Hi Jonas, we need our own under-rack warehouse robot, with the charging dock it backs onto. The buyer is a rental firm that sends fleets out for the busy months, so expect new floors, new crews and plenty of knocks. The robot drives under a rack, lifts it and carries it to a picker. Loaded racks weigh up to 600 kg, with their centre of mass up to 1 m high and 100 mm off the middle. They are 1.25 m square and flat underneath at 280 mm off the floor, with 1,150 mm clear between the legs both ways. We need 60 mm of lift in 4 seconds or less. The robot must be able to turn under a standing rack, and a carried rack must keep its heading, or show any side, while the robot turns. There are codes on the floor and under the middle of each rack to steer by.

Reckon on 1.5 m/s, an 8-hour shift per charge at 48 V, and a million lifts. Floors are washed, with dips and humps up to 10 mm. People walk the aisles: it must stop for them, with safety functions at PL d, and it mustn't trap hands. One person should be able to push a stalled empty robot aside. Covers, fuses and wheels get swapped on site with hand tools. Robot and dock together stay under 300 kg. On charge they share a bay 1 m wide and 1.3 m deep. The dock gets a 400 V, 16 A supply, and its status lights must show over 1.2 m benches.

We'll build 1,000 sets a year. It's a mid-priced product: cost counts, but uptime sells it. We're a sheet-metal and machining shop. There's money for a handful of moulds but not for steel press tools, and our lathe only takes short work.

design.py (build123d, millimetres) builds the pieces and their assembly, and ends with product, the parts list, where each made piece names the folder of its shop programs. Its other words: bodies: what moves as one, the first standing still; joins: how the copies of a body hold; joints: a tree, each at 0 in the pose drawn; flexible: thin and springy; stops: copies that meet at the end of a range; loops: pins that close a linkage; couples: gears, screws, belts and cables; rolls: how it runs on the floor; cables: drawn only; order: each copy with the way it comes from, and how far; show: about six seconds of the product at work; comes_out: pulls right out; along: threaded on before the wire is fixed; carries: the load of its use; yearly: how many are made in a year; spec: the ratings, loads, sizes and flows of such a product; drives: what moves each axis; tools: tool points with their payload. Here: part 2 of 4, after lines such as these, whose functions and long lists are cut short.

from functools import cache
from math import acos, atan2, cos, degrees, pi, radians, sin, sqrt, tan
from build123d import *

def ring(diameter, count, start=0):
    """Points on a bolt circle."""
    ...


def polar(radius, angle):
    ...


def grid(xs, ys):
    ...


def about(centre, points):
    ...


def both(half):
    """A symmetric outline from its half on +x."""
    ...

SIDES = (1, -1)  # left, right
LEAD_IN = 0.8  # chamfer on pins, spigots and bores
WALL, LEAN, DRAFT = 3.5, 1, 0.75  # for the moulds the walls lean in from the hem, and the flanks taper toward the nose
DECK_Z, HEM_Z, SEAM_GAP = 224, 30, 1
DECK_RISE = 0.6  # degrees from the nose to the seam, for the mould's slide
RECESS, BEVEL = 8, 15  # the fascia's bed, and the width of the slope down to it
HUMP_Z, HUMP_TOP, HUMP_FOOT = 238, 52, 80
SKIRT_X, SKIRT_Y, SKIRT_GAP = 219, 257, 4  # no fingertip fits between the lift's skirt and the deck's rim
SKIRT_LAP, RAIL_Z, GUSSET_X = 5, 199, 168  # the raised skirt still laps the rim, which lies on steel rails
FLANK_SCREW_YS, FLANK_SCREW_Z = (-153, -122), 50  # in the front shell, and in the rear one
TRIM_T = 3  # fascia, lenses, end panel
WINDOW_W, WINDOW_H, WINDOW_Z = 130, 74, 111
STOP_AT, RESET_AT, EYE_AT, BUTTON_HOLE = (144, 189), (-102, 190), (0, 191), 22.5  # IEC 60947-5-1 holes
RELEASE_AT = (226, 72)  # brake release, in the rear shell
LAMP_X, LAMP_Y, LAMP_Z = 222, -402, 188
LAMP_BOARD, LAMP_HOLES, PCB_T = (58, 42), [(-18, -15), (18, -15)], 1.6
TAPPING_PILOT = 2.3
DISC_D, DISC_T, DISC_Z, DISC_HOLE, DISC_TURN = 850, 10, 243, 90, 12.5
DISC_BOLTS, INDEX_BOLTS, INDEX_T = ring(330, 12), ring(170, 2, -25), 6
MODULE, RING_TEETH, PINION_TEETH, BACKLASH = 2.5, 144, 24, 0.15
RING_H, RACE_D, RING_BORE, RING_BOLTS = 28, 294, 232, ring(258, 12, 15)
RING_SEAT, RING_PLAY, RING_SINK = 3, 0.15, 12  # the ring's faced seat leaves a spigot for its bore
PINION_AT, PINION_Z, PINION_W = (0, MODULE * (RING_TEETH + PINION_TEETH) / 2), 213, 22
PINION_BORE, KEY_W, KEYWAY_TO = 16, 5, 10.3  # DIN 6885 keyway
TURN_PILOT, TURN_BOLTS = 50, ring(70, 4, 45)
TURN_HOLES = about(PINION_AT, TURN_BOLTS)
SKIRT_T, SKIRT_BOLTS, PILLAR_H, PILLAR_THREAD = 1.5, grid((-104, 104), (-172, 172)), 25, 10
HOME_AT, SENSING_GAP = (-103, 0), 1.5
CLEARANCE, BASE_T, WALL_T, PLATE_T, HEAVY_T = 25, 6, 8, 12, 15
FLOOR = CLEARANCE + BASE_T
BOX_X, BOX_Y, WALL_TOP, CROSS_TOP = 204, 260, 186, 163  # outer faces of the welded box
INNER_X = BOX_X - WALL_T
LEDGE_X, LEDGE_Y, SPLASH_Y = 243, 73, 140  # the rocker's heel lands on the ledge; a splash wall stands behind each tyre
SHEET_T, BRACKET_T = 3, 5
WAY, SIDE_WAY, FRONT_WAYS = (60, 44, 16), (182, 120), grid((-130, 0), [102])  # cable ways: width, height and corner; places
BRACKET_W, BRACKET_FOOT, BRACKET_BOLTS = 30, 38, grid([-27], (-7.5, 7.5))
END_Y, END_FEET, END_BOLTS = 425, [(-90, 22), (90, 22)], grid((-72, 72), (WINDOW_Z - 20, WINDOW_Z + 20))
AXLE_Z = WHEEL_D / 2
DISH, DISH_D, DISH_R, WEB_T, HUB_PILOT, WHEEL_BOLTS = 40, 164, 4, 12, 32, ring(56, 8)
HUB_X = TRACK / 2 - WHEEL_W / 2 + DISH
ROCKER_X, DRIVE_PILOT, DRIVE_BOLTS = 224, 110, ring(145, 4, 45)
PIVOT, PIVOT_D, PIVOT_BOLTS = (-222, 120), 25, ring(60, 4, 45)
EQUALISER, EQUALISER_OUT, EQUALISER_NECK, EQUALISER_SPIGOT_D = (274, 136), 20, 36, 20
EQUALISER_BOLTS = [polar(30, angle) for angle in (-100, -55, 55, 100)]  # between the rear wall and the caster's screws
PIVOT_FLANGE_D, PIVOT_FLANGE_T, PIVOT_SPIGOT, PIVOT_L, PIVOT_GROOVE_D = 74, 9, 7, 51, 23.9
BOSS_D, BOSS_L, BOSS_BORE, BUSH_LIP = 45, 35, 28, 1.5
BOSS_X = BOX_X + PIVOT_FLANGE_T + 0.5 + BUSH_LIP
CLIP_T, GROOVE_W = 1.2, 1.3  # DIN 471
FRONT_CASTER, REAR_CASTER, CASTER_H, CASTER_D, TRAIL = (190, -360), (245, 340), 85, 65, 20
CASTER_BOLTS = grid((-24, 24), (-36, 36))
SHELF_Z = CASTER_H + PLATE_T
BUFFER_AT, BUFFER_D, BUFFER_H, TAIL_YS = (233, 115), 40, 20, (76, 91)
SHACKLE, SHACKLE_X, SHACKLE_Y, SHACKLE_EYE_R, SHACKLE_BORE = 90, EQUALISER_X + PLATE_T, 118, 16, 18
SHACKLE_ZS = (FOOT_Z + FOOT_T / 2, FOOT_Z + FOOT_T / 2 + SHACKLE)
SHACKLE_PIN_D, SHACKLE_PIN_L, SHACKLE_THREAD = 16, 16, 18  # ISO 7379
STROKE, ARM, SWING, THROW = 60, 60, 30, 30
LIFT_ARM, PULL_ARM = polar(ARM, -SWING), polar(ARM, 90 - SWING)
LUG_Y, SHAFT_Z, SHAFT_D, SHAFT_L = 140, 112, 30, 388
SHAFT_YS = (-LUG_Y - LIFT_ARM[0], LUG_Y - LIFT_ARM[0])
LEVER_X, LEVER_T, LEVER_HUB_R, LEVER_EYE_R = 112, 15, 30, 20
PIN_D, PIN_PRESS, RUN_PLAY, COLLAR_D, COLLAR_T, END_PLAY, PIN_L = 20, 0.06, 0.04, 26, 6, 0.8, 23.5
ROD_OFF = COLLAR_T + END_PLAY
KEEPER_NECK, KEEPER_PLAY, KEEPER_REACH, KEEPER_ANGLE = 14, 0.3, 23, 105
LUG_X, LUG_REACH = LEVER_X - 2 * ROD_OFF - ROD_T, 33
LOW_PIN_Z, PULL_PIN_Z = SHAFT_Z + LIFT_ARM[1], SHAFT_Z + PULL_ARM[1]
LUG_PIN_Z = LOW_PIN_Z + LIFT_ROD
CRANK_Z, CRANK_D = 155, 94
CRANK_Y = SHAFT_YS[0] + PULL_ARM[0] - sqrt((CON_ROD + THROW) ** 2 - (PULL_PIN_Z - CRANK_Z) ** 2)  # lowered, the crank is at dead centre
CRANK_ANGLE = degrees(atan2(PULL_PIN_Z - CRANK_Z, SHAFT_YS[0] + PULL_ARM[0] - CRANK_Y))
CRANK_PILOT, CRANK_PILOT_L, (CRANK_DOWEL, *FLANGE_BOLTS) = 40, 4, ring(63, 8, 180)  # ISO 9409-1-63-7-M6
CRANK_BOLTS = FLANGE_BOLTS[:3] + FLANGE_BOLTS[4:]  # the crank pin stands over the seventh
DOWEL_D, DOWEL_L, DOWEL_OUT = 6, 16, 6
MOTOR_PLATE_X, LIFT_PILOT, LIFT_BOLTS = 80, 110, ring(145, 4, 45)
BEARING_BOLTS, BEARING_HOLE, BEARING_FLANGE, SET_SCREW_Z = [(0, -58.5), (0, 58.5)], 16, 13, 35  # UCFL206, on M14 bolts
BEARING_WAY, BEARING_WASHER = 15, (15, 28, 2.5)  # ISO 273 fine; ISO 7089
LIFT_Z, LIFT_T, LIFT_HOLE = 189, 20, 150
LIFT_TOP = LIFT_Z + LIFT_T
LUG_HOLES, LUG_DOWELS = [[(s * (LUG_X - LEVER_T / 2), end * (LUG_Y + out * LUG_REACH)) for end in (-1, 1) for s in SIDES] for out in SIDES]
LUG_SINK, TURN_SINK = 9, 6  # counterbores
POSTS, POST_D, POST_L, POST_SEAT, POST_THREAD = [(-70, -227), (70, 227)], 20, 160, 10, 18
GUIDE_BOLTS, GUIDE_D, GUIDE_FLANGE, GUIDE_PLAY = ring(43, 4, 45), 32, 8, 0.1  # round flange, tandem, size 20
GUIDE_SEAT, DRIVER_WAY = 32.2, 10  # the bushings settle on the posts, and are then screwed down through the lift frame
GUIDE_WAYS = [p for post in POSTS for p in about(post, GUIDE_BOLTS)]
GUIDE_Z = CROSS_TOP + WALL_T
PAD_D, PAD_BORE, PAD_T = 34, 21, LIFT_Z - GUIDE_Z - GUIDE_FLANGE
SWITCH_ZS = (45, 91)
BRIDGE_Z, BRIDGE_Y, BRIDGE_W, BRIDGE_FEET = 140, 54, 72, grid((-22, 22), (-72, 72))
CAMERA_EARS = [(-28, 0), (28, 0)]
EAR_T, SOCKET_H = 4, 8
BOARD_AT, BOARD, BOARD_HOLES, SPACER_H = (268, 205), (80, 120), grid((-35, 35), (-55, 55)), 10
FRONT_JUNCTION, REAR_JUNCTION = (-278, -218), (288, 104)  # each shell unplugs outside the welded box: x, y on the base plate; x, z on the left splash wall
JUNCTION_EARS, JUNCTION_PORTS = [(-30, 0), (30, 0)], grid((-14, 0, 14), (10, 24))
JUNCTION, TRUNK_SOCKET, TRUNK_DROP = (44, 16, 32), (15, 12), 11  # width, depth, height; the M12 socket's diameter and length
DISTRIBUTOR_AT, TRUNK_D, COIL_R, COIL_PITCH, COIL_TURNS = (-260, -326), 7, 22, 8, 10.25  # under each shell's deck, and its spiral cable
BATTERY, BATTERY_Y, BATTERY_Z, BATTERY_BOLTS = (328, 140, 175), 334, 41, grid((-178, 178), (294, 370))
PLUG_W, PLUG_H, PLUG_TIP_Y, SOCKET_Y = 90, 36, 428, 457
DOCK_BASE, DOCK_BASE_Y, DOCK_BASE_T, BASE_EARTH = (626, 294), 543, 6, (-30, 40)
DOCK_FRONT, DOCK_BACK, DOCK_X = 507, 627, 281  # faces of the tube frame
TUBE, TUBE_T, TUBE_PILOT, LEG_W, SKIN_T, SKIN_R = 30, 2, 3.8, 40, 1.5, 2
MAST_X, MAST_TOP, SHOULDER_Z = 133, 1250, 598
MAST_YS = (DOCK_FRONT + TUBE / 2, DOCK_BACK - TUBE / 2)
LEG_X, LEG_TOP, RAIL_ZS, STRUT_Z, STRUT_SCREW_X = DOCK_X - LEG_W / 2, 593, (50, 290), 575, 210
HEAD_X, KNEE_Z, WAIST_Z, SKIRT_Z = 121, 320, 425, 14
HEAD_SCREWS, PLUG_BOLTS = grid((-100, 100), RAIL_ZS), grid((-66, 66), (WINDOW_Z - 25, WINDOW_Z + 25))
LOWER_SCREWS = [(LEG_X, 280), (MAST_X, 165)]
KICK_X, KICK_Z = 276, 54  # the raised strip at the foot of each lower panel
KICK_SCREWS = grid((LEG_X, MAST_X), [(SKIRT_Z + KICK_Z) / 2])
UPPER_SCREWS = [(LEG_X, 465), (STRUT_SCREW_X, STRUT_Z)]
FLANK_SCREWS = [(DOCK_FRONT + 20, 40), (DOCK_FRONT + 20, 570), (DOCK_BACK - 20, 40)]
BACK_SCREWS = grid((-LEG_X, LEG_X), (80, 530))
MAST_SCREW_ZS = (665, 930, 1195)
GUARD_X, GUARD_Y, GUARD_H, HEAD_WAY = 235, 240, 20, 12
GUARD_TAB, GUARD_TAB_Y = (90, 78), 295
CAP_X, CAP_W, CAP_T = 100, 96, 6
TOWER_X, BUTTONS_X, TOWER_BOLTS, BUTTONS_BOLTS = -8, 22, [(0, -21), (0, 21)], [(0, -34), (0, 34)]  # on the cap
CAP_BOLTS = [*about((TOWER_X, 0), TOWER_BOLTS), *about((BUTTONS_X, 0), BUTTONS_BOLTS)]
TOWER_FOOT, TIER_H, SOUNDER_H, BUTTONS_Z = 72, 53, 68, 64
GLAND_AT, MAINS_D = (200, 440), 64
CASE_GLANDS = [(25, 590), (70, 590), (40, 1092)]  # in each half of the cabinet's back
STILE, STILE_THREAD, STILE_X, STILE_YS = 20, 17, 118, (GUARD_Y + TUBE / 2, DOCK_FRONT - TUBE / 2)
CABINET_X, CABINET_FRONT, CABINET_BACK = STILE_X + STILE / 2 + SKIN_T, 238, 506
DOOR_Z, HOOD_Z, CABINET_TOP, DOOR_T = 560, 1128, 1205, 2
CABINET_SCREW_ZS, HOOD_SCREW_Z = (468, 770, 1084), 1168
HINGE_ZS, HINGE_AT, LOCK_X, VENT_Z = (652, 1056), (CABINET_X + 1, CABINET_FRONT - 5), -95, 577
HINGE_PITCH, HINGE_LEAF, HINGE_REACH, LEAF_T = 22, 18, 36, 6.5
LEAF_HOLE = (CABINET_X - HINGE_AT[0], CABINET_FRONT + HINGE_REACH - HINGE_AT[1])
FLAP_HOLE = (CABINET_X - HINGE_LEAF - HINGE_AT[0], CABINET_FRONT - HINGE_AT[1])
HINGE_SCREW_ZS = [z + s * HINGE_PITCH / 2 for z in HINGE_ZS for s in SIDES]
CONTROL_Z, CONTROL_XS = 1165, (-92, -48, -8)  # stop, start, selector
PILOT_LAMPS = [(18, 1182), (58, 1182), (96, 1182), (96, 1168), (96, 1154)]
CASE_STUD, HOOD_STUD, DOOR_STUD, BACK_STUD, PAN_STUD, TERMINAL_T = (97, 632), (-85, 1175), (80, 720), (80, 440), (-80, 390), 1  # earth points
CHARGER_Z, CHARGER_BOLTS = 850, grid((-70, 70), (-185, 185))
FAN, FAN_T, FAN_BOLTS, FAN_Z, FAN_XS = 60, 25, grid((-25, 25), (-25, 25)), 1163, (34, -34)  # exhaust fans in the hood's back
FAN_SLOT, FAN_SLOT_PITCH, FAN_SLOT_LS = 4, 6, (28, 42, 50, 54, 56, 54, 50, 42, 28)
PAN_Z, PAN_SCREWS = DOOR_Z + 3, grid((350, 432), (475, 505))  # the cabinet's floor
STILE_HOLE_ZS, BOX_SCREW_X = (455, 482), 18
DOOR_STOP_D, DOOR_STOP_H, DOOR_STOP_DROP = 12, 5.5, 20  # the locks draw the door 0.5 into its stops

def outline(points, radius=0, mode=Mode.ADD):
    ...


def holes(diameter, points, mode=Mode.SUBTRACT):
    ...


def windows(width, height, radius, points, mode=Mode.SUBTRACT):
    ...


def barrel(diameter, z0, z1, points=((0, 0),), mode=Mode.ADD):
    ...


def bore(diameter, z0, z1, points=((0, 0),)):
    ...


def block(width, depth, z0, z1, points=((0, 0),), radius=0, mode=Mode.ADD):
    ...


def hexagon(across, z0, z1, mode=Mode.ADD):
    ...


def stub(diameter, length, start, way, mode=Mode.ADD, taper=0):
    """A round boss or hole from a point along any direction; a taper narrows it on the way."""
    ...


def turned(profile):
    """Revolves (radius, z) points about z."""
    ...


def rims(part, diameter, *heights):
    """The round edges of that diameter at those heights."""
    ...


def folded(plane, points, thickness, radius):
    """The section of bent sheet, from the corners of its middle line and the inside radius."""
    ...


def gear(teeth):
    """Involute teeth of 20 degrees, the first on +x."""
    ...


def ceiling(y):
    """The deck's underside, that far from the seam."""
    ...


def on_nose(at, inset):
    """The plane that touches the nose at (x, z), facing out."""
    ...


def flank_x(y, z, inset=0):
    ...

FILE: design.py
def make_pin_keeper():
    """A fork in the rod pin's groove."""
    with BuildPart() as keeper:
        with BuildSketch():
            outline([(-6, -13), (12, -13), (KEEPER_REACH + 9, -8), (KEEPER_REACH + 9, 8), (12, 13), (-6, 13)], 2)
            with Locations((-5, 0)):
                SlotCenterToCenter(10, KEEPER_NECK + KEEPER_PLAY, mode=Mode.SUBTRACT)
            holes(6.6, [(KEEPER_REACH, 0)])
        extrude(amount=SHEET_T)
    return keeper.part


def make_crank():
    with BuildPart() as crank:
        barrel(CRANK_D, 0, LEVER_T)
        barrel(CRANK_PILOT - RUN_PLAY, -CRANK_PILOT_L, 0)
        chamfer([*rims(crank, CRANK_PILOT - RUN_PLAY, -CRANK_PILOT_L), *rims(crank, CRANK_D, 0)], LEAD_IN)
        bore(PIN_D, 0, LEVER_T, [(THROW, 0)])
        bore(DOWEL_D, 0, LEVER_T, [CRANK_DOWEL])
        with Locations(*[(x, y, LEVER_T) for x, y in CRANK_BOLTS]):
            CounterBoreHole(3.3, 5.5, TURN_SINK)
    return crank.part


def lift_frame_blank():
    quarter = [(100, SKIRT_Y - 5), (122, 185), (122, 112), (156, 50)]
    with BuildPart() as frame:
        with BuildSketch():
            outline(both([*[(x, -y) for x, y in quarter], *reversed(quarter)]), 20)
            holes(LIFT_HOLE, [(0, 0)])
            windows(76, 64, 20, [(8, -198)])
            holes(TURN_PILOT, [PINION_AT])
        extrude(amount=LIFT_T)
    return frame.part


def make_lift_frame():
    with BuildPart() as frame:
        add(lift_frame_blank())
        with BuildSketch(Plane.XY.offset(LIFT_T)):
            Circle(RACE_D / 2 + 2)
            holes(RING_BORE - RING_PLAY, [(0, 0)])
        extrude(amount=-RING_SEAT, mode=Mode.SUBTRACT)
        for d, points in ((8, RING_BOLTS), (9, POSTS), (12, [HOME_AT]), (DOWEL_D + 0.2, LUG_DOWELS), (5, SKIRT_BOLTS), (DRIVER_WAY, GUIDE_WAYS)):
            bore(d, 0, LIFT_T, points)
        bore(POST_D, 0, POST_SEAT, POSTS)
        with Locations(*[(x, y, LIFT_T) for x, y in LUG_HOLES]):
            CounterBoreHole(4.5, 7.5, LUG_SINK)
        with Locations(*[(x, y, LIFT_T) for x, y in TURN_HOLES]):
            CounterBoreHole(2.75, 5, TURN_SINK)
    return frame.part


def make_lift_lug():
    """Hangs under the lift frame; the origin is on the pin's axis."""
    top = LIFT_Z - LUG_PIN_Z
    with BuildPart() as lug:
        with BuildSketch():
            outline(both([(16, -21), (LUG_REACH + 8, -3), (LUG_REACH + 8, top)]))
            holes(PIN_D, [(0, 0)])
        extrude(amount=LEVER_T)
        for d, x in ((8, LUG_REACH), (DOWEL_D, -LUG_REACH)):
            stub(d, 45, (x, top, LEVER_T / 2), (0, -1, 0), Mode.SUBTRACT)
    return lug.part


def make_guide_post():
    with BuildPart() as post:
        barrel(POST_D, -POST_L, 0)
        chamfer(post.edges().filter_by(GeomType.CIRCLE), LEAD_IN)
        bore(8, -POST_THREAD, 0)
        bore(6.8, -POST_THREAD - 4, 0)
    return post.part


def make_pinion():
    with BuildPart() as pinion:
        extrude(gear(PINION_TEETH), amount=PINION_W)
        bore(PINION_BORE, 0, PINION_W)
        chamfer(rims(pinion, PINION_BORE, 0), 0.5)
        block(KEYWAY_TO, KEY_W, 0, PINION_W, [(KEYWAY_TO / 2, 0)], mode=Mode.SUBTRACT)
    return pinion.part


def make_lift_skirt():
    """Rises with the lift and still reaches into the deck's rim at full stroke: it shuts in the linkage and the gears."""
    top, hem, bend = LIFT_TOP + PILLAR_H + SKIRT_T / 2, HUMP_Z - STROKE - SKIRT_LAP, SKIRT_T + SKIN_R
    with BuildPart() as skirt:
        for plane, across, along in ((Plane.XZ, SKIRT_X, SKIRT_Y), (Plane.YZ, SKIRT_Y, SKIRT_X)):
            extrude(folded(plane, both([(across - SKIRT_T / 2, hem), (across - SKIRT_T / 2, top)]), SKIRT_T, SKIN_R), amount=along - bend, both=True)
        for teeth, centre in ((RING_TEETH, (0, 0)), (PINION_TEETH, PINION_AT)):
            bore(MODULE * (teeth + 2) + 6, top - SKIRT_T, top + SKIRT_T, [centre])
        bore(6, top - SKIRT_T, top + SKIRT_T, SKIRT_BOLTS)
    return skirt.part


def make_index_ring():
    """Under the disc; its tab passes the home sensor."""
    with BuildPart() as index:
        with BuildSketch():
            Circle(94)
            with Locations((-96, 0)):
                RectangleRounded(32, 16, 3)
            holes(152, [(0, 0)])
            holes(6, INDEX_BOLTS)
        extrude(amount=INDEX_T)
    return index.part


def make_control_board():
    with BuildPart() as board:
        block(*BOARD, 0, PCB_T)
        bore(3.2, 0, PCB_T, BOARD_HOLES)
    return board.part


def make_lamp_board():
    with BuildPart() as board:
        block(*LAMP_BOARD, 0, PCB_T)
        bore(3.2, 0, PCB_T, LAMP_HOLES)
    return board.part


# ---- Dock. Upright pieces keep the product's heights. ----
def make_dock_base():
    with BuildPart() as base:
        block(*DOCK_BASE, 0, DOCK_BASE_T, radius=6)
        bore(12, 0, DOCK_BASE_T, grid((-200, 200), (-80, 120)))  # for floor anchors
        bore(5, 0, DOCK_BASE_T, [BASE_EARTH])
        block(340, 76, 0, DOCK_BASE_T, [(0, -85)], 16, Mode.SUBTRACT)  # under the robot's tail
    return base.part


def tube(width, depth, z0, z1, pilots=()):
    """Box tube along z with pilot holes in single walls: (x, y, z) on the outside, and the way in."""
    with BuildPart() as bar:
        block(width, depth, z0, z1, radius=3)
        block(width - 2 * TUBE_T, depth - 2 * TUBE_T, z0, z1, radius=1, mode=Mode.SUBTRACT)
        for at, way in pilots:
            stub(TUBE_PILOT, TUBE_T + 1, at, way, Mode.SUBTRACT)
    return bar.part


def make_dock_mast():
    return tube(TUBE, TUBE, DOCK_BASE_T, MAST_TOP, [*[((s * TUBE / 2, 0, z), (-s, 0, 0)) for s in SIDES for z in MAST_SCREW_ZS],
                                                    *[((0, -TUBE / 2, z), (0, 1, 0)) for x, z in LOWER_SCREWS + KICK_SCREWS if x == MAST_X]])


def make_dock_upright():
    depth, middle = DOCK_BACK - DOCK_FRONT, (DOCK_BACK + DOCK_FRONT) / 2
    return tube(LEG_W, depth, DOCK_BASE_T, LEG_TOP, [
        *[((0, -depth / 2, z), (0, 1, 0)) for x, z in LOWER_SCREWS + KICK_SCREWS + UPPER_SCREWS if x == LEG_X],
        *[((0, depth / 2, z), (0, -1, 0)) for x, z in BACK_SCREWS if x > 0],
        *[((s * LEG_W / 2, y - middle, z), (-s, 0, 0)) for s in SIDES for y, z in FLANK_SCREWS]])


def make_dock_rail():
    half = MAST_X - TUBE / 2
    return tube(TUBE, TUBE, -half, half, [((0, -TUBE / 2, x), (0, 1, 0)) for x, z in HEAD_SCREWS if z == RAIL_ZS[0]])


def make_dock_strut():
    return tube(TUBE, TUBE, MAST_X + TUBE / 2, DOCK_X - LEG_W, [((0, -TUBE / 2, STRUT_SCREW_X), (0, 1, 0))])


def make_guard_rail():
    with BuildPart() as rail:
        add(tube(GUARD_H, TUBE, -GUARD_X, GUARD_X))
        for s in SIDES:
            stub(6.6, GUARD_H, (-GUARD_H / 2, 0, s * STILE_X), (1, 0, 0), Mode.SUBTRACT)
            stub(HEAD_WAY, TUBE_T, (GUARD_H / 2, 0, s * STILE_X), (-1, 0, 0), Mode.SUBTRACT)  # the head bears on the upper wall
    return rail.part


def make_guard_arm():
    return tube(TUBE, GUARD_H, GUARD_Y + TUBE, DOCK_FRONT - TUBE)


def make_guard_tab():
    with BuildPart() as tab:
        block(*GUARD_TAB, 0, SHEET_T, radius=2)
    return tab.part


def make_mast_cap():
    with BuildPart() as cap:
        block(CAP_W, DOCK_BACK - DOCK_FRONT, 0, CAP_T, radius=3)
        bore(5, 0, CAP_T, CAP_BOLTS)
        bore(12, 0, CAP_T, [(TOWER_X, 0), (BUTTONS_X, 0)])
    return cap.part


def panel(u0, u1, v0, v1, screws, thickness=SKIN_T):
    with BuildPart() as sheet:
        block(u1 - u0, v1 - v0, 0, thickness, [((u0 + u1) / 2, (v0 + v1) / 2)], 2)
        bore(6, 0, thickness, screws)
    return sheet.part


def make_lower_panel():
    return panel(HEAD_X + 1, DOCK_X - 0.5, SKIRT_Z, KNEE_Z, LOWER_SCREWS + KICK_SCREWS)


def make_kick_strip():
    return panel(HEAD_X + 1, KICK_X, SKIRT_Z, KICK_Z, KICK_SCREWS, BRACKET_T)


def make_flank_panel():
    return panel(DOCK_FRONT - SKIN_T, DOCK_BACK + SKIN_T, SKIRT_Z, SHOULDER_Z, FLANK_SCREWS)


def make_back_panel():
    with BuildPart() as sheet:
        add(panel(0.5 - DOCK_X, DOCK_X - 0.5, SKIRT_Z, SHOULDER_Z, BACK_SCREWS))
        bore(BUTTON_HOLE, 0, SKIN_T, [GLAND_AT])
        bore(5, 0, SKIN_T, [BACK_STUD])
    return sheet.part


def make_head_plate():
    with BuildPart() as sheet:
        add(panel(-HEAD_X, HEAD_X, SKIRT_Z, KNEE_Z, HEAD_SCREWS, BRACKET_T))
        with BuildSketch():
            outline(both([(60, KNEE_Z - 12), (90, KNEE_Z + 8)]), 3)
            windows(32, 10, 4, [(s * 30, 245) for s in SIDES], Mode.ADD)
            windows(70, 40, 8, [(0, WINDOW_Z)], Mode.ADD)
            holes(5, PLUG_BOLTS, Mode.ADD)
        extrude(amount=BRACKET_T, mode=Mode.SUBTRACT)
    return sheet.part


def make_left_shoulder():
    front, top, inner = DOCK_FRONT - SKIN_T / 2, SHOULDER_Z - SKIN_T / 2, MAST_X + TUBE / 2 + 0.5
    with BuildPart() as cover:
        extrude(folded(Plane.YZ.offset(inner), [(front, WAIST_Z + 2), (front, top), (DOCK_BACK - 0.5, top)], SKIN_T, SKIN_R), amount=DOCK_X - 0.5 - inner, dir=(1, 0, 0))
        for x, z in UPPER_SCREWS:
            stub(6, SKIN_T, (x, DOCK_FRONT, z), (0, -1, 0), Mode.SUBTRACT)
    return cover.part


def make_right_shoulder():
    with BuildPart() as cover:
        mirror(make_left_shoulder(), about=Plane.YZ)
    return cover.part


def make_mast_cover():
    side, back = MAST_X + (TUBE + SKIN_T) / 2, DOCK_BACK + 2 * SKIN_T
    with BuildPart() as cover:
        extrude(folded(Plane.XY.offset(SHOULDER_Z + 1), both([(side, DOCK_FRONT - 15), (side, back)]), SKIN_T, SKIN_R), amount=MAST_TOP - SHOULDER_Z - 3, dir=(0, 0, 1))
        with BuildSketch(Plane.YZ):
            with Locations(*grid(MAST_YS[1:], MAST_SCREW_ZS)):
                Circle(3)
        extrude(amount=DOCK_X, both=True, mode=Mode.SUBTRACT)
    return cover.part


def make_cabinet_stile():
    with BuildPart() as stile:
        block(STILE, STILE, WAIST_Z, CABINET_TOP - 8)
        bore(6, WAIST_Z, WAIST_Z + STILE_THREAD)
        bore(5, WAIST_Z, WAIST_Z + STILE_THREAD + 3.5)
        for z in (*CABINET_SCREW_ZS, HOOD_SCREW_Z):
            stub(5, STILE, (-STILE / 2, 0, z), (1, 0, 0), Mode.SUBTRACT)
        for z in STILE_HOLE_ZS:
            stub(5, STILE, (0, -STILE / 2, z), (0, 1, 0), Mode.SUBTRACT)
    return stile.part


def case_half(side):
    """One side of the cabinet with half of its back."""
    wall, back = side * (CABINET_X - SKIN_T / 2), CABINET_BACK - SKIN_T / 2
    with BuildPart() as case:
        extrude(folded(Plane.XY.offset(WAIST_Z + 1), [(wall, CABINET_FRONT), (wall, back), (side * 0.5, back)], SKIN_T, SKIN_R), amount=HOOD_Z - WAIST_Z - 2, dir=(0, 0, 1))
        with BuildSketch(Plane.YZ):
            with Locations(*grid(STILE_YS, CABINET_SCREW_ZS)):
                Circle(3)
            holes(3.6, PAN_SCREWS, Mode.ADD)
            with Locations(*[(290 + 12 * k, VENT_Z) for k in range(15)]):
                SlotOverall(16, 6, rotation=90)
        extrude(amount=DOCK_X, both=True, mode=Mode.SUBTRACT)
        with BuildSketch(Plane.XZ.offset(-CABINET_BACK)):
            with Locations(*about((0, CHARGER_Z), CHARGER_BOLTS)):
                Circle(3)
            holes(5, [(side * CASE_STUD[0], CASE_STUD[1])], Mode.ADD)
            holes(BUTTON_HOLE, [(side * x, z) for x, z in CASE_GLANDS], Mode.ADD)
        extrude(amount=SKIN_T, mode=Mode.SUBTRACT)
    return case.part


def make_left_case():
    with BuildPart() as case:
        add(case_half(1))
        for z in HINGE_SCREW_ZS:
            stub(5.5, SKIN_T, (CABINET_X, CABINET_FRONT + HINGE_REACH, z), (-1, 0, 0), Mode.SUBTRACT)
    return case.part


def make_right_case():
    return case_half(-1)


def make_cabinet_floor():
    """Shuts the charger's room off from the open bay under it."""
    side, top = CABINET_X - 1.5 * SKIN_T, PAN_Z - SKIN_T / 2
    front, back, clear = CABINET_FRONT + DOOR_T + 1.5, CABINET_BACK - SKIN_T - 1, STILE / 2 + 1
    with BuildPart() as pan:
        section = folded(Plane.XZ.offset(-STILE_YS[0] - clear), both([(side, PAN_SCREWS[0][1] - 10), (side, top)]), SKIN_T, SKIN_R)
        extrude(section, amount=STILE_YS[1] - STILE_YS[0] - 2 * clear, dir=(0, 1, 0))
        block(2 * (STILE_X - clear), back - front, PAN_Z - SKIN_T, PAN_Z, [(0, (front + back) / 2)])
        bore(5, PAN_Z - SKIN_T, PAN_Z, [PAN_STUD])
        for y, z in PAN_SCREWS:
            stub(TAPPING_PILOT, 2 * CABINET_X, (-CABINET_X, y, z), (1, 0, 0), Mode.SUBTRACT)
    return pan.part


def make_cabinet_hood():
    side, top, bend = CABINET_X - SKIN_T / 2, CABINET_TOP - SKIN_T / 2, SKIN_T + SKIN_R
    front, back = CABINET_FRONT + SKIN_T / 2, CABINET_BACK - SKIN_T / 2
    with BuildPart() as hood:
        extrude(folded(Plane.XZ.offset(-CABINET_FRONT - bend), both([(side, HOOD_Z), (side, top)]), SKIN_T, SKIN_R), amount=CABINET_BACK - CABINET_FRONT - 2 * bend, dir=(0, 1, 0))
        extrude(folded(Plane.YZ, [(front, HOOD_Z), (front, top), (back, top), (back, HOOD_Z)], SKIN_T, SKIN_R), amount=CABINET_X - bend, both=True)
        for y in STILE_YS:
            stub(6, 2 * CABINET_X, (-CABINET_X, y, HOOD_SCREW_Z), (1, 0, 0), Mode.SUBTRACT)
        with BuildSketch(Plane.XZ.offset(-CABINET_FRONT)):
            with Locations(*grid(CONTROL_XS, [CONTROL_Z])):
                Circle(BUTTON_HOLE / 2)
            with Locations(*PILOT_LAMPS):
                Circle(4)
        extrude(amount=-SKIN_T, mode=Mode.SUBTRACT)
        stub(5, SKIN_T, (HOOD_STUD[0], CABINET_BACK, HOOD_STUD[1]), (0, -1, 0), Mode.SUBTRACT)
        with BuildSketch(Plane.XZ.offset(-CABINET_BACK)):  # the fans' grilles
            for x in FAN_XS:
                holes(5.5, about((x, FAN_Z), FAN_BOLTS), Mode.ADD)
                for k, length in enumerate(FAN_SLOT_LS):
                    with Locations((x + (k - len(FAN_SLOT_LS) // 2) * FAN_SLOT_PITCH, FAN_Z)):
                        SlotOverall(length, FAN_SLOT, rotation=90)
        extrude(amount=SKIN_T, mode=Mode.SUBTRACT)
    return hood.part


def make_cabinet_door():
    with BuildPart() as door:
        with BuildSketch():
            outline(both([(CABINET_X - 3, DOOR_Z), (CABINET_X - 3, HOOD_Z - 3)]), 2)
            with Locations(*[(group * 64 + 11 * k, VENT_Z) for group in (-1, 0, 1) for k in range(-2, 3)]):
                SlotOverall(14, 6, rotation=90, mode=Mode.SUBTRACT)
            holes(16.3, grid([LOCK_X], HINGE_ZS))
            with Locations(*grid((LOCK_X - 9.15, LOCK_X + 9.15), HINGE_ZS)):  # flats keep the locks from turning
                Rectangle(4, 16)
            holes(5, [DOOR_STUD])
            holes(5.5, grid([CABINET_X - HINGE_LEAF], HINGE_SCREW_ZS))
        extrude(amount=DOOR_T)
    return door.part


# ---- Standard parts ----
@cache
def cap_screw(d, length):  # ISO 4762
    head, key = {3: (5.5, 2.5), 5: (8.5, 4), 6: (10, 5), 8: (13, 6), 12: (18, 10)}[d]
    with BuildPart() as screw:
        turned([(0, -length), (0.4 * d, -length), (d / 2, d / 10 - length), (d / 2, 0), (head / 2, 0), (head / 2, 0.9 * d), (head / 2 - d / 10, d), (0, d)])
        hexagon(key, 0.45 * d, d, Mode.SUBTRACT)
    return screw.part


@cache
def button_screw(d, length):  # ISO 7380
    head, key = {5: (9.5, 3), 6: (10.5, 4)}[d]
    with BuildPart() as screw:
        turned([(0, -length), (0.4 * d, -length), (d / 2, d / 10 - length), (d / 2, 0), (head / 2, 0), (head / 2, 0.08 * d), (0.43 * head, 0.28 * d), (0.24 * head, 0.55 * d), (0, 0.55 * d)])
        hexagon(key, 0.2 * d, d, Mode.SUBTRACT)
    return screw.part


def sunk_screw(d, length):  # ISO 10642
    with BuildPart() as screw:
        turned([(0, -length), (0.4 * d, -length), (d / 2, d / 10 - length), (d / 2, -0.62 * d), (1.12 * d, 0), (0, 0)])
        hexagon(d / 2 + 1, -0.44 * d, 0, Mode.SUBTRACT)
    return screw.part


def shoulder_screw(d, length):  # ISO 7379
    with BuildPart() as screw:
        barrel(24, 0, 11)
        barrel(SHACKLE_PIN_D - RUN_PLAY, -length, 0)
        barrel(d, -length - SHACKLE_THREAD, -length)
        chamfer([*rims(screw, 24, 11), *rims(screw, d, -length - SHACKLE_THREAD)], 1)
        hexagon(8, 5, 11, Mode.SUBTRACT)
    return screw.part


def hex_bolt(d, length):  # ISO 4017
    across, height = {14: (21, 8.8)}[d]
    with BuildPart() as bolt:
        turned([(0, -length), (0.45 * d, -length), (d / 2, d / 20 - length), (d / 2, 0), (0, 0)])
        hexagon(across, 0, height)
    return bolt.part


def set_screw(d, length):  # ISO 4026
    with BuildPart() as screw:
        turned([(0, -length), (0.35 * d, -length), (d / 2, 0.15 * d - length), (d / 2, 0), (0, 0)])
        hexagon(d / 2, -0.4 * d, 0, Mode.SUBTRACT)
    return screw.part


@cache
def tapping_screw(d, length):  # pan head with a cross recess
    with BuildPart() as screw:
        turned([(0, -length), (d / 10, -length), (d / 2, 0.8 * d - length), (d / 2, 0), (0.95 * d, 0), (0.95 * d, 0.48 * d), (0.63 * d, 0.83 * d), (0, 0.83 * d)])
        block(d, d / 4, 0.4 * d, d, mode=Mode.SUBTRACT)
        block(d / 4, d, 0.4 * d, d, mode=Mode.SUBTRACT)
    return screw.part


@cache
def washer(inside, outside, thickness):
    with BuildPart() as part:
        barrel(outside, 0, thickness)
        bore(inside, 0, thickness)
    return part.part


def make_rest_pad():
    return washer(PAD_BORE, PAD_D, PAD_T)


@cache
def nut(d, across, height):
    with BuildPart() as part:
        hexagon(across, 0, height)
        bore(d, 0, height)
    return part.part


def flange_nut(d, across, flange):  # DIN 6923
    with BuildPart() as part:
        hexagon(across, 0, d)
        turned([(0, 0), (flange / 2, 0), (flange / 2, 0.15 * d), (across / 2 - 0.5, 0.35 * d), (0, 0.35 * d)])
        bore(d, 0, d)
    return part.part


def circlip(groove):  # DIN 471
    with BuildPart() as clip:
        with BuildSketch():
            Circle(groove / 2 + 2.6)
            with Locations((0, groove / 2 + 1.5)):
                RectangleRounded(11, 6, 1.5)
            holes(groove, [(0, 0)])
            holes(2, [(s * 3.2, groove / 2 + 2.2) for s in SIDES])
            with Locations((0, groove / 2)):
                Rectangle(2, 12, mode=Mode.SUBTRACT)
        extrude(amount=CLIP_T)
    return clip.part


def make_dowel():  # ISO 8745
    """Three grooves raise ridges to 6.25 on the lower half; the smooth half locates."""
    with BuildPart() as dowel:
        barrel(DOWEL_D, 0, DOWEL_L)
        chamfer(dowel.edges().filter_by(GeomType.CIRCLE), 0.5)
        barrel(3, 1, DOWEL_L / 2, ring(6.25 - 3, 3, 60))
        bore(0.6, 0, DOWEL_L / 2, ring(DOWEL_D, 3, 60))
    return dowel.part


def make_pivot_bush():
    with BuildPart() as bush:
        barrel(35, 0, BUSH_LIP)
        barrel(BOSS_BORE, -15, 0)
        bore(PIVOT_D, -15, BUSH_LIP)
    return bush.part


def make_buffer():
    with BuildPart() as buffer:
        barrel(BUFFER_D, 0, BUFFER_H)
        barrel(8, -BASE_T, 0)
    return buffer.part


def make_door_stop():
    with BuildPart() as stop:
        barrel(DOOR_STOP_D, 0, DOOR_STOP_H)
        fillet(rims(stop, DOOR_STOP_D, DOOR_STOP_H), 1)
    return stop.part


def make_grommet():
    width, height, radius = WAY
    with BuildPart() as grommet:
        block(width + 6, height + 6, 0, 2, radius=radius + 3)
        block(width, height, -WALL_T, 0, radius=radius)
        block(width - 4, height - 4, -WALL_T, 2, radius=radius - 2, mode=Mode.SUBTRACT)
    return grommet.part


def make_spacer():
    with BuildPart() as spacer:
        hexagon(5.5, 0, SPACER_H)
        barrel(3, -BASE_T, 0)
        bore(3, SPACER_H - 8, SPACER_H)
    return spacer.part


def make_skirt_pillar():
    with BuildPart() as pillar:
        hexagon(8, 0, PILLAR_H)
        barrel(5, -PILLAR_THREAD, 0)
        bore(5, PILLAR_H - PILLAR_THREAD, PILLAR_H)
    return pillar.part


# ---- Bought drives and bearings. Each drive has its mounting face at z = 0. ----
def servo(size, z, length):
    """A servo motor behind z: flange, stator, brake and encoder cap, with two sockets on +y."""
    block(size, size, z - 10, z, radius=5)
    block(size, size, z - length + 28, z - 10, radius=size / 5)
    barrel(size - 12, z - length, z - length + 28)
    block(16, 12, z - length + 30, z - length + 56, [(s * 11, size / 2 + 6) for s in SIDES])


def make_drive_gearmotor():
    nose = HUB_X - ROCKER_X - 3
    with BuildPart() as case:
        block(120, 120, -15, 0, radius=10)
        barrel(DRIVE_PILOT - RUN_PLAY, 0, PLATE_T + 2)
        barrel(DRIVE_PILOT - 2, 0, nose)
        chamfer(rims(case, DRIVE_PILOT - 2, nose), 2)
        servo(80, -15, 160)
        bore(8, -15, 0, DRIVE_BOLTS)
        bore(76.1, nose - 36, nose)
    return case.part


def make_drive_output():
    with BuildPart() as flange:
        barrel(76, -39, 0)
        barrel(HUB_PILOT - RUN_PLAY, 0, 8)
        bore(8, -17, 0, WHEEL_BOLTS)
    return flange.part


def make_lift_gearmotor():
    nose = LEVER_X - MOTOR_PLATE_X - 4
    with BuildPart() as case:
        block(120, 120, -14, 0, radius=10)
        barrel(LIFT_PILOT, 0, nose)
        chamfer(rims(case, LIFT_PILOT, nose), LEAD_IN)
        barrel(115, -85, -14)
        barrel(90, -120, -85)
        servo(80, -120, 155)
        bore(8, -14, 0, LIFT_BOLTS)
        bore(80.1, nose - 36, nose)
    return case.part


def make_lift_output():
    with BuildPart() as flange:
        barrel(80, -40, 0)
        bore(CRANK_PILOT, -6, 0)
        bore(6, -14, 0, FLANGE_BOLTS)
        bore(DOWEL_D, -8, 0, [CRANK_DOWEL])
    return flange.part


def make_turn_gearmotor():
    with BuildPart() as motor:
        servo(60, -45, 132)
        barrel(58, -45, -31)
    with BuildPart() as case:
        block(62, 62, -88, 0, radius=5)
        barrel(TURN_PILOT - RUN_PLAY, 0, LIFT_T)
        with Locations(Plane((0, 0, -56), x_dir=(0, 0, 1), z_dir=(1, 0, 0))):
            add(motor.part)
        bore(5, -14, 0, TURN_BOLTS)
        bore(20.1, -20, LIFT_T)
    return case.part


def make_turn_output():
    """The shaft with its key; z = 0 is its shoulder."""
    with BuildPart() as shaft:
        barrel(20, LIFT_Z - 20 - PINION_Z, 0)
        barrel(PINION_BORE - 0.02, 0, PINION_W - 0.5)
        block(KEY_W, KEY_W, 2, PINION_W - 2, [(7.5, 0)])
        bore(5, PINION_W - 14, PINION_W)
    return shaft.part


def make_slewing_inner_ring():
    with BuildPart() as race:
        barrel(RACE_D, -RING_SEAT, RING_H)
        bore(RING_BORE, -RING_SEAT, RING_H)
        chamfer(rims(race, RING_BORE, -RING_SEAT), LEAD_IN)
        with Locations(*[(x, y, RING_H) for x, y in RING_BOLTS]):
            CounterBoreHole(4.5, 7.5, RING_SINK)
    return race.part


def make_slewing_gear_ring():
    with BuildPart() as race:
        extrude(gear(RING_TEETH), amount=RING_H)
        bore(RACE_D + 0.1, 0, RING_H)
        bore(8, RING_H - 20, RING_H, DISC_BOLTS)
    return race.part

def make_bearing_housing():  # UCFL206
    reach = BEARING_BOLTS[1][1]
    slant = 90 - degrees(acos((40 - 15.5) / reach))
    quarter = [about((0, reach), [polar(15.5, slant)])[0], polar(40, slant)]
    with BuildPart() as housing:
        with BuildSketch():
            outline(both([*[(x, -y) for x, y in quarter], *reversed(quarter)]))
            holes(31, BEARING_BOLTS, Mode.ADD)
        extrude(amount=BEARING_FLANGE)
        barrel(80, 0, 31)
        bore(BEARING_HOLE, 0, BEARING_FLANGE, BEARING_BOLTS)
        bore(44.6, 0, 31)
    return housing.part


def make_bearing_inner_ring():
    with BuildPart() as race:
        barrel(44.5, 2.1, 40.2)
        bore(SHAFT_D, 0, 41)
        stub(6, 23, (0, 0, SET_SCREW_Z), (0, 1, 0), Mode.SUBTRACT)
    return race.part


def make_caster_plate():
    with BuildPart() as plate:
        block(72, 96, -8, 0, radius=8)
        barrel(66, -12, -8)
        bore(40.1, -12, -2)
        bore(9, -8, 0, CASTER_BOLTS)
    return plate.part


def make_caster_fork():
    axle = CASTER_D / 2 - CASTER_H
    with BuildPart() as fork:
        barrel(40, -12, -2)
        barrel(66, -17, -12)
        with BuildSketch(Plane.YZ):
            outline([(-30, -14), (-TRAIL - 14, axle - 12), (14 - TRAIL, axle - 12), (30, -14)], 2)
        extrude(amount=6, both=True)
        stub(12.1, 12, (-6, -TRAIL, axle), (1, 0, 0), Mode.SUBTRACT)
    return fork.part


def make_caster_wheel():
    with BuildPart() as wheel:
        for s in SIDES:
            barrel(CASTER_D, s * 6.1, s * 29)
        fillet(wheel.edges().filter_by(GeomType.CIRCLE), 3)
        for s in SIDES:
            bore(42, s * 26, s * 29)
        barrel(12, -29, 29)
    return wheel.part


def make_guide_bushing():
    with BuildPart() as bushing:
        barrel(54, 0, GUIDE_FLANGE)
        barrel(GUIDE_D, GUIDE_FLANGE - 80, 0)
        bore(POST_D + GUIDE_PLAY, -80, GUIDE_FLANGE)
        with Locations(*[(x, y, GUIDE_FLANGE) for x, y in GUIDE_BOLTS]):
            CounterBoreHole(2.75, 4.5, 5, depth=GUIDE_FLANGE)
    return bushing.part


# ---- Bought electrics ----
def module(width, depth, height, ears, sockets):
    """A case on a foot with two ears, and keyed sockets on top."""
    x, y = ears[1]
    with BuildPart() as case:
        block(max(width, 2 * x + 14), max(depth, 2 * y + 14), 0, EAR_T, radius=3)
        block(width, depth, EAR_T, height, radius=3)
        bore(5.5, 0, EAR_T, ears)
        block(12, 12, height, height + SOCKET_H, sockets)
    return case.part


def junction_block():
    """A passive distributor's case, with six M8 sockets on -y."""
    width, depth, height = JUNCTION
    block(width, depth, 0, height, radius=2)
    for x, z in JUNCTION_PORTS:
        stub(10, 14, (x, 0, z), (0, -1, 0))


def make_cover_socket():
    with BuildPart() as socket:
        block(72, JUNCTION[1], 0, EAR_T, radius=3)
        junction_block()
        stub(*TRUNK_SOCKET, (0, 0, JUNCTION[2]), (0, 0, 1))
        bore(5.5, 0, EAR_T, JUNCTION_EARS)
    return socket.part


def make_shell_distributor():
    with BuildPart() as distributor:
        block(56, 36, 0, 2, radius=3)
        junction_block()
        stub(*TRUNK_SOCKET, (0, JUNCTION[1] / 2, TRUNK_DROP), (0, 1, 0))
    return distributor.part


def make_cabinet_fan():
    with BuildPart() as fan:
        for z in (0, FAN_T - EAR_T):
            block(FAN, FAN, z, z + EAR_T, radius=4)
        barrel(FAN - 0.5, 0, FAN_T)
        bore(FAN - 3, 0, FAN_T)
        barrel(26, 0, FAN_T - 2)
        block(FAN - 2, 3, 0, 3)
        block(3, FAN - 2, 0, 3)
        with Locations(*[Rot(0, 0, k * 360 / 7) * Pos(19, 0, FAN_T / 2 + 1) * Rot(50, 0, 0) for k in range(7)]):
            Box(16, 16, 1)
        bore(TUBE_PILOT, 0, FAN_T, FAN_BOLTS)
    return fan.part


def make_earth_stud():
    with BuildPart() as stud:
        turned([(0, 0), (2.5, 0), (2.5, 9.4), (1.9, 10), (0, 10)])
    return stud.part


def make_ring_terminal():
    with BuildPart() as terminal:
        barrel(10, 0, TERMINAL_T)
        block(5, 16, 0, TERMINAL_T, [(0, 8)])
        stub(5, 8, (0, 8, 3), (0, 1, 0))
        bore(5.3, 0, TERMINAL_T)
    return terminal.part


def make_battery():
    width, depth, height = BATTERY
    with BuildPart() as battery:
        block(width, depth, BATTERY_Z, BATTERY_Z + height, [(0, BATTERY_Y)], 5)
        block(width + 46, 96, SHELF_Z, SHELF_Z + EAR_T, [(0, BATTERY_Y - 2)], 4)
        bore(6.6, SHELF_Z, SHELF_Z + EAR_T, BATTERY_BOLTS)
        block(width + 20, 46, 180, 206, [(0, BATTERY_Y)])  # sockets
        block(110, 26, BATTERY_Z + height - 16, BATTERY_Z + height, [(0, BATTERY_Y + s * 22) for s in SIDES], 8, Mode.SUBTRACT)  # grip
    return battery.part


def make_code_camera():
    with BuildPart() as camera:
        block(64, 14, 0, 3, radius=3)
        block(44, 44, 0, 28, radius=4)
        barrel(48, 28, 40)
        bore(32, 36, 40)
        barrel(22, 36, 46)
        bore(3.4, 0, 3, CAMERA_EARS)
    return camera.part


def make_antenna():
    with BuildPart() as antenna:
        barrel(6, -BASE_T, 0)
        hexagon(17, 0, 14)
        stub(14, 110, (0, 0, 14), (0, 0, 1), taper=1)
    return antenna.part


def make_proximity_switch():
    with BuildPart() as switch:
        barrel(12, 0, 42)
        barrel(8, 42, 48)
    return switch.part


def make_laser_scanner():
    with BuildPart() as scanner:
        block(160, 56, 0, EAR_T, radius=4)
        block(100, 54, -28, 0, radius=4)
        block(WINDOW_W - 6, WINDOW_H - 6, 0, 28, radius=5)
        block(WINDOW_W, 26, 8, 28, [(0, -9)], mode=Mode.SUBTRACT)
        stub(44, 26, (0, -22, 9), (0, 1, 0))  # scanning head
        barrel(4, 8, 10, [(-52, -4), (-52, -15)])  # status lamps
        bore(5.5, 0, EAR_T, [(x, z - WINDOW_Z) for x, z in END_BOLTS])
    return scanner.part


def make_charge_socket():
    with BuildPart() as socket:
        block(160, 56, 0, EAR_T, radius=4)
        block(60, 40, -18, 0, radius=4)
        block(WINDOW_W - 6, WINDOW_H - 6, 0, SOCKET_Y - END_Y, radius=5)
        block(PLUG_W + 0.6, PLUG_H + 0.6, PLUG_TIP_Y - END_Y, SOCKET_Y - END_Y, mode=Mode.SUBTRACT)
        chamfer(socket.faces().sort_by(Axis.Z)[-1].inner_wires()[0].edges(), 8)
        bore(5.5, 0, EAR_T, [(x, z - WINDOW_Z) for x, z in END_BOLTS])
    return socket.part


def make_charge_plug():
    reach = DOCK_FRONT - BRACKET_T - PLUG_TIP_Y
    with BuildPart() as plug:
        block(148, 68, 0, EAR_T, radius=4)
        block(112, 60, 0, 30, radius=8)
        block(PLUG_W, PLUG_H, 30, reach)
        chamfer(plug.faces().sort_by(Axis.Z)[-1].edges(), 3)
        bore(5.5, 0, EAR_T, [(x, z - WINDOW_Z) for x, z in PLUG_BOLTS])
    return plug.part


@cache
def make_stop_button(collar=60):
    with BuildPart() as button:
        barrel(22, -30, 0)
        barrel(collar, 0, 2)
        barrel(30, 2, 12)
        bore(16.1, -4, 12)
    return button.part


@cache
def make_stop_mushroom():
    with BuildPart() as head:
        barrel(38, 16, 30)
        fillet(rims(head, 38, 30), 6)
        barrel(16, 0, 16)
    return head.part


@cache
def make_button_bezel():
    with BuildPart() as bezel:
        barrel(22, -30, 0)
        barrel(30, 0, 9)
        chamfer(rims(bezel, 30, 9), 1.5)
        bore(22.1, 2, 9)
    return bezel.part


@cache
def make_button_cap():
    with BuildPart() as cap:
        barrel(22, 4, 15)
        fillet(rims(cap, 22, 15), 2)
    return cap.part


def make_selector():
    with BuildPart() as selector:
        barrel(22, -30, 0)
        barrel(29, 0, 9)
        with Locations(Rot(0, 0, 45)):
            Box(28, 7, 24, align=(Align.CENTER, Align.CENTER, Align.MIN))
    return selector.part


def make_front_camera():
    with BuildPart() as camera:
        barrel(22, -30, 0)
        barrel(42, 0, 4)
        chamfer(rims(camera, 42, 4), 1.5)
        bore(16, 2, 4)
        barrel(6, 4, 5, ring(28, 4, 45))  # lamps
    return camera.part


def make_pilot_lamp():
    with BuildPart() as lamp:
        turned([(0, -18), (3.5, -18), (3.5, -6), (4.3, -SKIN_T), (3.95, -SKIN_T), (3.95, 0), (5, 0), (5, 1.5), (3, 3.5), (0, 3.5)])
    return lamp.part


def make_cable_gland():
    with BuildPart() as gland:
        barrel(22, -12, 0)
        hexagon(27, 0, 6)
        barrel(24, 6, 24)
        bore(11, -12, 24)
    return gland.part


def make_charger():
    with BuildPart() as charger:
        block(180, 400, 0, 110, radius=4)
        block(5, 340, 100, 110, [(12 * k, 0) for k in range(-6, 7)], mode=Mode.SUBTRACT)
        block(170, 400 + 2 * SOCKET_H, 50, 70)  # terminal strips above and below
        bore(5, 0, 12, CHARGER_BOLTS)
    return charger.part


def make_mains_plug():  # IEC 60309, 16 A
    with BuildPart() as plug:
        turned([(0, 0), (12, 0), (16, 25), (27, 55), (MAINS_D / 2, 85), (MAINS_D / 2, 95), (27.5, 95), (27.5, 132), (24.5, 132), (24.5, 96), (0, 96)])
        barrel(5, 96, 130, ring(26.5, 5))
    return plug.part


def make_tower_stem():
    with BuildPart() as stem:
        barrel(56, 0, EAR_T)
        barrel(22, 0, 56)
        barrel(48, 56, TOWER_FOOT)
        bore(5.5, 0, EAR_T, TOWER_BOLTS)
    return stem.part


@cache
def tower_tier(diameter, height):
    with BuildPart() as tier:
        barrel(diameter, 0, height)
        chamfer(tier.edges().filter_by(GeomType.CIRCLE), 1.5)
    return tier.part


def make_tower_sounder():
    """Sound slots all round, under a cap."""
    with BuildPart() as sounder:
        barrel(44, 0, SOUNDER_H)
        bore(3, 8, SOUNDER_H - 20, ring(44, 12, 15))
        barrel(48, SOUNDER_H - 14, SOUNDER_H)
        chamfer(rims(sounder, 48, SOUNDER_H), 1.5)
    return sounder.part


def make_button_box():
    with BuildPart() as box:
        block(40, 82, 0, EAR_T, radius=4)
        block(30, 16, 0, 24)
        with BuildSketch(Plane.XZ):
            with Locations((0, BUTTONS_Z)):
                SlotOverall(94, 54, rotation=90)
        extrude(amount=14, both=True)
        for s in SIDES:  # the lid's screws, sunk in its face
            stub(8, 4, (s * BOX_SCREW_X, -14, BUTTONS_Z), (0, 1, 0), Mode.SUBTRACT)
            stub(5.5, 2, (s * BOX_SCREW_X, -12, BUTTONS_Z), (0, 1, 0))
        bore(5.5, 0, EAR_T, BUTTONS_BOLTS)
    return box.part


def make_hinge_leaf():
    """On the cabinet's side, with the two outer knuckles and the pin; the axis is z."""
    x, y = LEAF_HOLE
    with BuildPart() as leaf:
        block(LEAF_T, y + 6, -20, 20, [(x + LEAF_T / 2, y / 2 + 3)])
        barrel(9, -20, 20)
        block(12, 11, -10, 10, mode=Mode.SUBTRACT)
        barrel(4, -10, 10)
        for s in SIDES:
            stub(5, LEAF_T, (x, y, s * HINGE_PITCH / 2), (1, 0, 0), Mode.SUBTRACT)
    return leaf.part


def make_hinge_flap():
    x, y = FLAP_HOLE
    with BuildPart() as flap:
        block(-x + 2, 6, -20, 20, [(x / 2 - 7, y - 3)])
        block(8, 5, -9.9, 9.9, [(-4, 1.5)])
        barrel(9, -9.9, 9.9)
        bore(4.1, -10, 10)
        for s in SIDES:
            stub(5, 6, (x, y, s * HINGE_PITCH / 2), (0, -1, 0), Mode.SUBTRACT)
    return flap.part


def make_lock_barrel():
    with BuildPart() as lock:
        turned([(4.05, -28), (7.5, -28), (7.5, -8), (8.6, -DOOR_T), (8, -DOOR_T), (8, 0), (12, 0), (10.5, 4), (4.05, 4)])
        block(4, 20, -28, 0, [(-9, 0), (9, 0)], mode=Mode.SUBTRACT)
    return lock.part


def make_lock_cam():
    """The key's square, the spindle, and the tongue that lies behind the stile."""
    back = CABINET_FRONT - STILE_YS[0] - STILE / 2
    with BuildPart() as cam:
        barrel(8, back - 3, 4)
        block(5.5, 5.5, 4, 9)
        block(30, 10, back - 3, back, [(-12, 0)], 3)
    return cam.part


# ---- Places ----
def sideways(side, x, y, z):
    """At that distance from the middle on one side, with z pointing out and y up."""
    return Plane((side * x, y, z), x_dir=(0, side, 0), z_dir=(side, 0, 0)).location


def lengthwise(side, x, thickness, y=0, z=0):
    """For a plate drawn in y and z whose inner face is x from the middle."""
    return sideways(1, x if side > 0 else -x - thickness, y, z)


def both_sides(z, thickness):
    """For a level plate drawn on the left: there, and turned over on the right."""
    return [Pos(0, 0, z), Pos(0, 0, z + thickness) * Rot(0, 180, 0)]


def frontal(x, y, z):
    """With z pointing to the front and y up."""
    return Pos(x, y, z) * Rot(90, 0, 0)


def on(places, points, z=0):
    return [p * Pos(x, y, z) for p in places for x, y in points]


HERE, OVER = [Pos()], Rot(180, 0, 0)
ENDS = [Rot(0, 0, 0), Rot(0, 0, 180)]  # front, rear
SEAM = [end * Pos(0, -SEAM_GAP / 2, 0) for end in ENDS]
DRIVES = [sideways(s, ROCKER_X, 0, AXLE_Z) for s in SIDES]
HUBS = [sideways(s, HUB_X, 0, AXLE_Z) for s in SIDES]
PIVOTS = [sideways(s, BOX_X, *PIVOT) for s in SIDES]
EQUALISERS = [sideways(s, BOX_X, *EQUALISER) * Rot(0, 0, 90 - 90 * s) for s in SIDES]
JOURNALS = [*PIVOTS, *[p * Pos(0, 0, EQUALISER_OUT) for p in EQUALISERS]]
BOSSES = [p * Pos(0, 0, BOSS_X - BOX_X) for p in JOURNALS]
SHACKLE_PINS = [sideways(s, SHACKLE_X + SHACKLE_PIN_L, SHACKLE_Y, z) for s in SIDES for z in SHACKLE_ZS]
SHACKLE_EYES = [p * Pos(0, 0, -(SHACKLE_PIN_L + HEAVY_T) / 2) for p in SHACKLE_PINS]
CASTERS = [Pos(s * x, y, CASTER_H) for x, y in (FRONT_CASTER, REAR_CASTER) for s in SIDES]
CORNERS = [(s, y) for y in SHAFT_YS for s in SIDES]
BEARINGS = [sideways(s, INNER_X, y, SHAFT_Z) * Rot(0, 180, 0) for s, y in CORNERS]
CRANK = sideways(1, LEVER_X, CRANK_Y, CRANK_Z) * Rot(0, 0, CRANK_ANGLE)
LIFT_MOTOR = sideways(1, MOTOR_PLATE_X, CRANK_Y, CRANK_Z) * Rot(0, 0, -90)
ROD_PINS = [sideways(s, LEVER_X + LEVER_T, y + LIFT_ARM[0], LOW_PIN_Z) * Rot(0, 0, 90 + s * (KEEPER_ANGLE - 90)) for s, y in CORNERS]
PINS = [*[sideways(s, LUG_X, y + LIFT_ARM[0], LUG_PIN_Z) for s, y in CORNERS],  # 1 to 4: lugs
        *[sideways(s, LEVER_X + LEVER_T, y + PULL_ARM[0], PULL_PIN_Z) for s, y in (CORNERS[1], CORNERS[3], CORNERS[0])],  # 5, 6: push rod; 7: connecting rod
        CRANK * Pos(THROW, 0, LEVER_T)]
BUSHES = [p * Pos(0, 0, ROD_OFF) for p in (*PINS, *[p * Pos(0, 0, -LEVER_T) * OVER for p in ROD_PINS])]
BRACKETS = [end * Pos(s * flank_x(y, FLANK_SCREW_Z, WALL), y + WALL * sin(radians(DRAFT))) * Rot(0, 0, 90 - s * (90 + DRAFT)) for end, y in zip(SEAM, FLANK_SCREW_YS) for s in SIDES]
BRACKET_HOLES = [(p.position.X, p.position.Y) for p in on(BRACKETS, BRACKET_BOLTS)]
FRONT_WALL, REAR_WALL = frontal(0, HEAVY_T - BOX_Y, 0), ENDS[1] * frontal(0, WALL_T - BOX_Y, 0)
GROMMETS = [p * OVER for p in (*[sideways(s, INNER_X, *SIDE_WAY) for s in SIDES], *on([FRONT_WALL], FRONT_WAYS))]
JUNCTIONS = [Pos(*FRONT_JUNCTION, FLOOR) * Rot(0, 0, 90), Plane((REAR_JUNCTION[0], SPLASH_Y + SHEET_T, REAR_JUNCTION[1]), x_dir=(0, 0, 1), z_dir=(0, 1, 0)).location]
DISTRIBUTORS = [end * Pos(*DISTRIBUTOR_AT, ceiling(DISTRIBUTOR_AT[1])) * Rot(DECK_RISE, 0, 0) * Rot(0, 180, 0) for end in SEAM]
GUIDES = on(HERE, POSTS, GUIDE_Z)
TABLE = Pos(0, 0, DISC_Z) * Rot(0, 0, DISC_TURN)
TURN_MOTOR = Pos(*PINION_AT, LIFT_Z)
PINION = Pos(*PINION_AT, PINION_Z) * Rot(0, 0, 180 / PINION_TEETH)
SWITCHES = [*[frontal(POSTS[0][0], POSTS[0][1] - POST_D / 2 - SENSING_GAP, z) for z in SWITCH_ZS], Pos(*HOME_AT, DISC_Z - INDEX_T - SENSING_GAP) * OVER]
SWITCH_NUTS = [*[frontal(POSTS[0][0], -BOX_Y, z) for z in SWITCH_ZS], Pos(*HOME_AT, LIFT_TOP)]
CAMERAS = [Pos(0, 0, BRIDGE_Z), Pos(0, 0, BRIDGE_Z - SHEET_T) * Rot(0, 0, 90) * OVER]
END_BRACKETS = [end * Pos(0, -END_Y, 0) for end in ENDS]
STOPS = [end * on_nose(STOP_AT, RECESS - TRIM_T).location for end in SEAM]
RESETS = [end * on_nose(RESET_AT, RECESS - TRIM_T).location for end in SEAM]
EYES = [end * on_nose(EYE_AT, RECESS - TRIM_T).location for end in SEAM]
RELEASE = SEAM[1] * on_nose(RELEASE_AT, 0).location
LAMPS = [end * frontal(s * LAMP_X, LAMP_Y + PCB_T, LAMP_Z) for end in SEAM for s in SIDES]
DOCK_MIDDLE, GUARD_Z = (DOCK_FRONT + DOCK_BACK) / 2, WAIST_Z - GUARD_H / 2
CAPS = [Pos(s * CAP_X, DOCK_MIDDLE, MAST_TOP) * Rot(0, 0, 90 - 90 * s) for s in SIDES]
BUTTONS, TOWER = CAPS[0] * Pos(BUTTONS_X, 0, CAP_T), CAPS[1] * Pos(TOWER_X, 0, CAP_T)
CONTROLS = [frontal(x, CABINET_FRONT, CONTROL_Z) for x in CONTROL_XS]
GLANDS = [p * OVER for p in (frontal(GLAND_AT[0], DOCK_BACK + SKIN_T, GLAND_AT[1]), *[frontal(s * x, CABINET_BACK, z) for x, z in CASE_GLANDS for s in SIDES])]
MAINS = sideways(-1, -60, 730, MAINS_D / 2)
STUDS = [*[frontal(s * CASE_STUD[0], CABINET_BACK, CASE_STUD[1]) * Rot(0, 0, 180) for s in SIDES], frontal(HOOD_STUD[0], CABINET_BACK, HOOD_STUD[1]) * Rot(0, 0, 180),
         frontal(BACK_STUD[0], DOCK_BACK + SKIN_T, BACK_STUD[1]), Pos(*PAN_STUD, PAN_Z - SKIN_T), frontal(DOOR_STUD[0], CABINET_FRONT, DOOR_STUD[1]) * OVER]
EARTHS = [*[p * Pos(0, 0, SKIN_T) for p in STUDS[:-1]], STUDS[-1] * Pos(0, 0, DOOR_T), Pos(0, DOCK_BASE_Y, DOCK_BASE_T) * Pos(BASE_EARTH) * Rot(0, 0, 90)]
HINGES = [Pos(*HINGE_AT, z) for z in HINGE_ZS]
LOCKS = [frontal(LOCK_X, CABINET_FRONT, z) for z in HINGE_ZS]
FANS = [frontal(x, CABINET_BACK - SKIN_T, FAN_Z) for x in FAN_XS]

# Each kind of screw: its standard, size and length, and the seats of its heads.
# Machine screws take medium thread lock, and the flank screws a nylon patch, which spares the PC-ABS; both are left out here
SCREWS = {
    "Pivot screw": ("ISO4762", 6, 16, on(PIVOTS, PIVOT_BOLTS, PIVOT_FLANGE_T) + on(EQUALISERS, EQUALISER_BOLTS, PIVOT_FLANGE_T)),
    "Shackle screw": ("ISO7379", 12, SHACKLE_PIN_L, SHACKLE_PINS),
    "Drive screw": ("ISO4762", 8, 25, on(DRIVES, DRIVE_BOLTS, PLATE_T)),
    "Wheel screw": ("ISO4762", 8, 25, on(HUBS, WHEEL_BOLTS, WEB_T)),
    "Caster screw": ("ISO4762", 8, 30, on(CASTERS, CASTER_BOLTS, PLATE_T)),
    "Bearing screw": ("ISO4017", 14, 40, [p * OVER for p in on(BEARINGS, BEARING_BOLTS, -WALL_T - BEARING_WASHER[2])]),
    "Set screw": ("ISO4026", 6, 8, [p * Pos(0, SHAFT_D / 2 + 8, SET_SCREW_Z) * Rot(-90, 0, 0) for p in BEARINGS]),
    "Lift motor screw": ("ISO4762", 8, 25, on([LIFT_MOTOR], LIFT_BOLTS, HEAVY_T)),
    "Crank screw": ("ISO4762", 6, 20, on([CRANK], CRANK_BOLTS, LEVER_T - TURN_SINK)),
    "Keeper screw": ("ISO4762", 6, 16, on(ROD_PINS, [(KEEPER_REACH, 0)], SHEET_T)),
    "Guide screw": ("ISO4762", 5, 10, on(GUIDES, GUIDE_BOLTS, GUIDE_FLANGE - 5)),
    "Lug screw": ("ISO4762", 8, 25, on(HERE, LUG_HOLES, LIFT_TOP - LUG_SINK)),
    "Post screw": ("ISO4762", 8, 25, on(HERE, POSTS, LIFT_TOP)),
    "Ring screw": ("ISO4762", 8, 35, on(HERE, RING_BOLTS, LIFT_TOP + RING_H - RING_SINK)),
    "Turn motor screw": ("ISO4762", 5, 25, on(HERE, TURN_HOLES, LIFT_TOP - TURN_SINK)),
    "Pinion screw": ("ISO7380", 5, 12, [PINION * Pos(0, 0, PINION_W + 2)]),
    "Disc screw": ("ISO10642", 8, 25, on([TABLE], DISC_BOLTS, DISC_T)),
    "Index screw": ("ISO10642", 6, 16, on([TABLE], INDEX_BOLTS, DISC_T)),
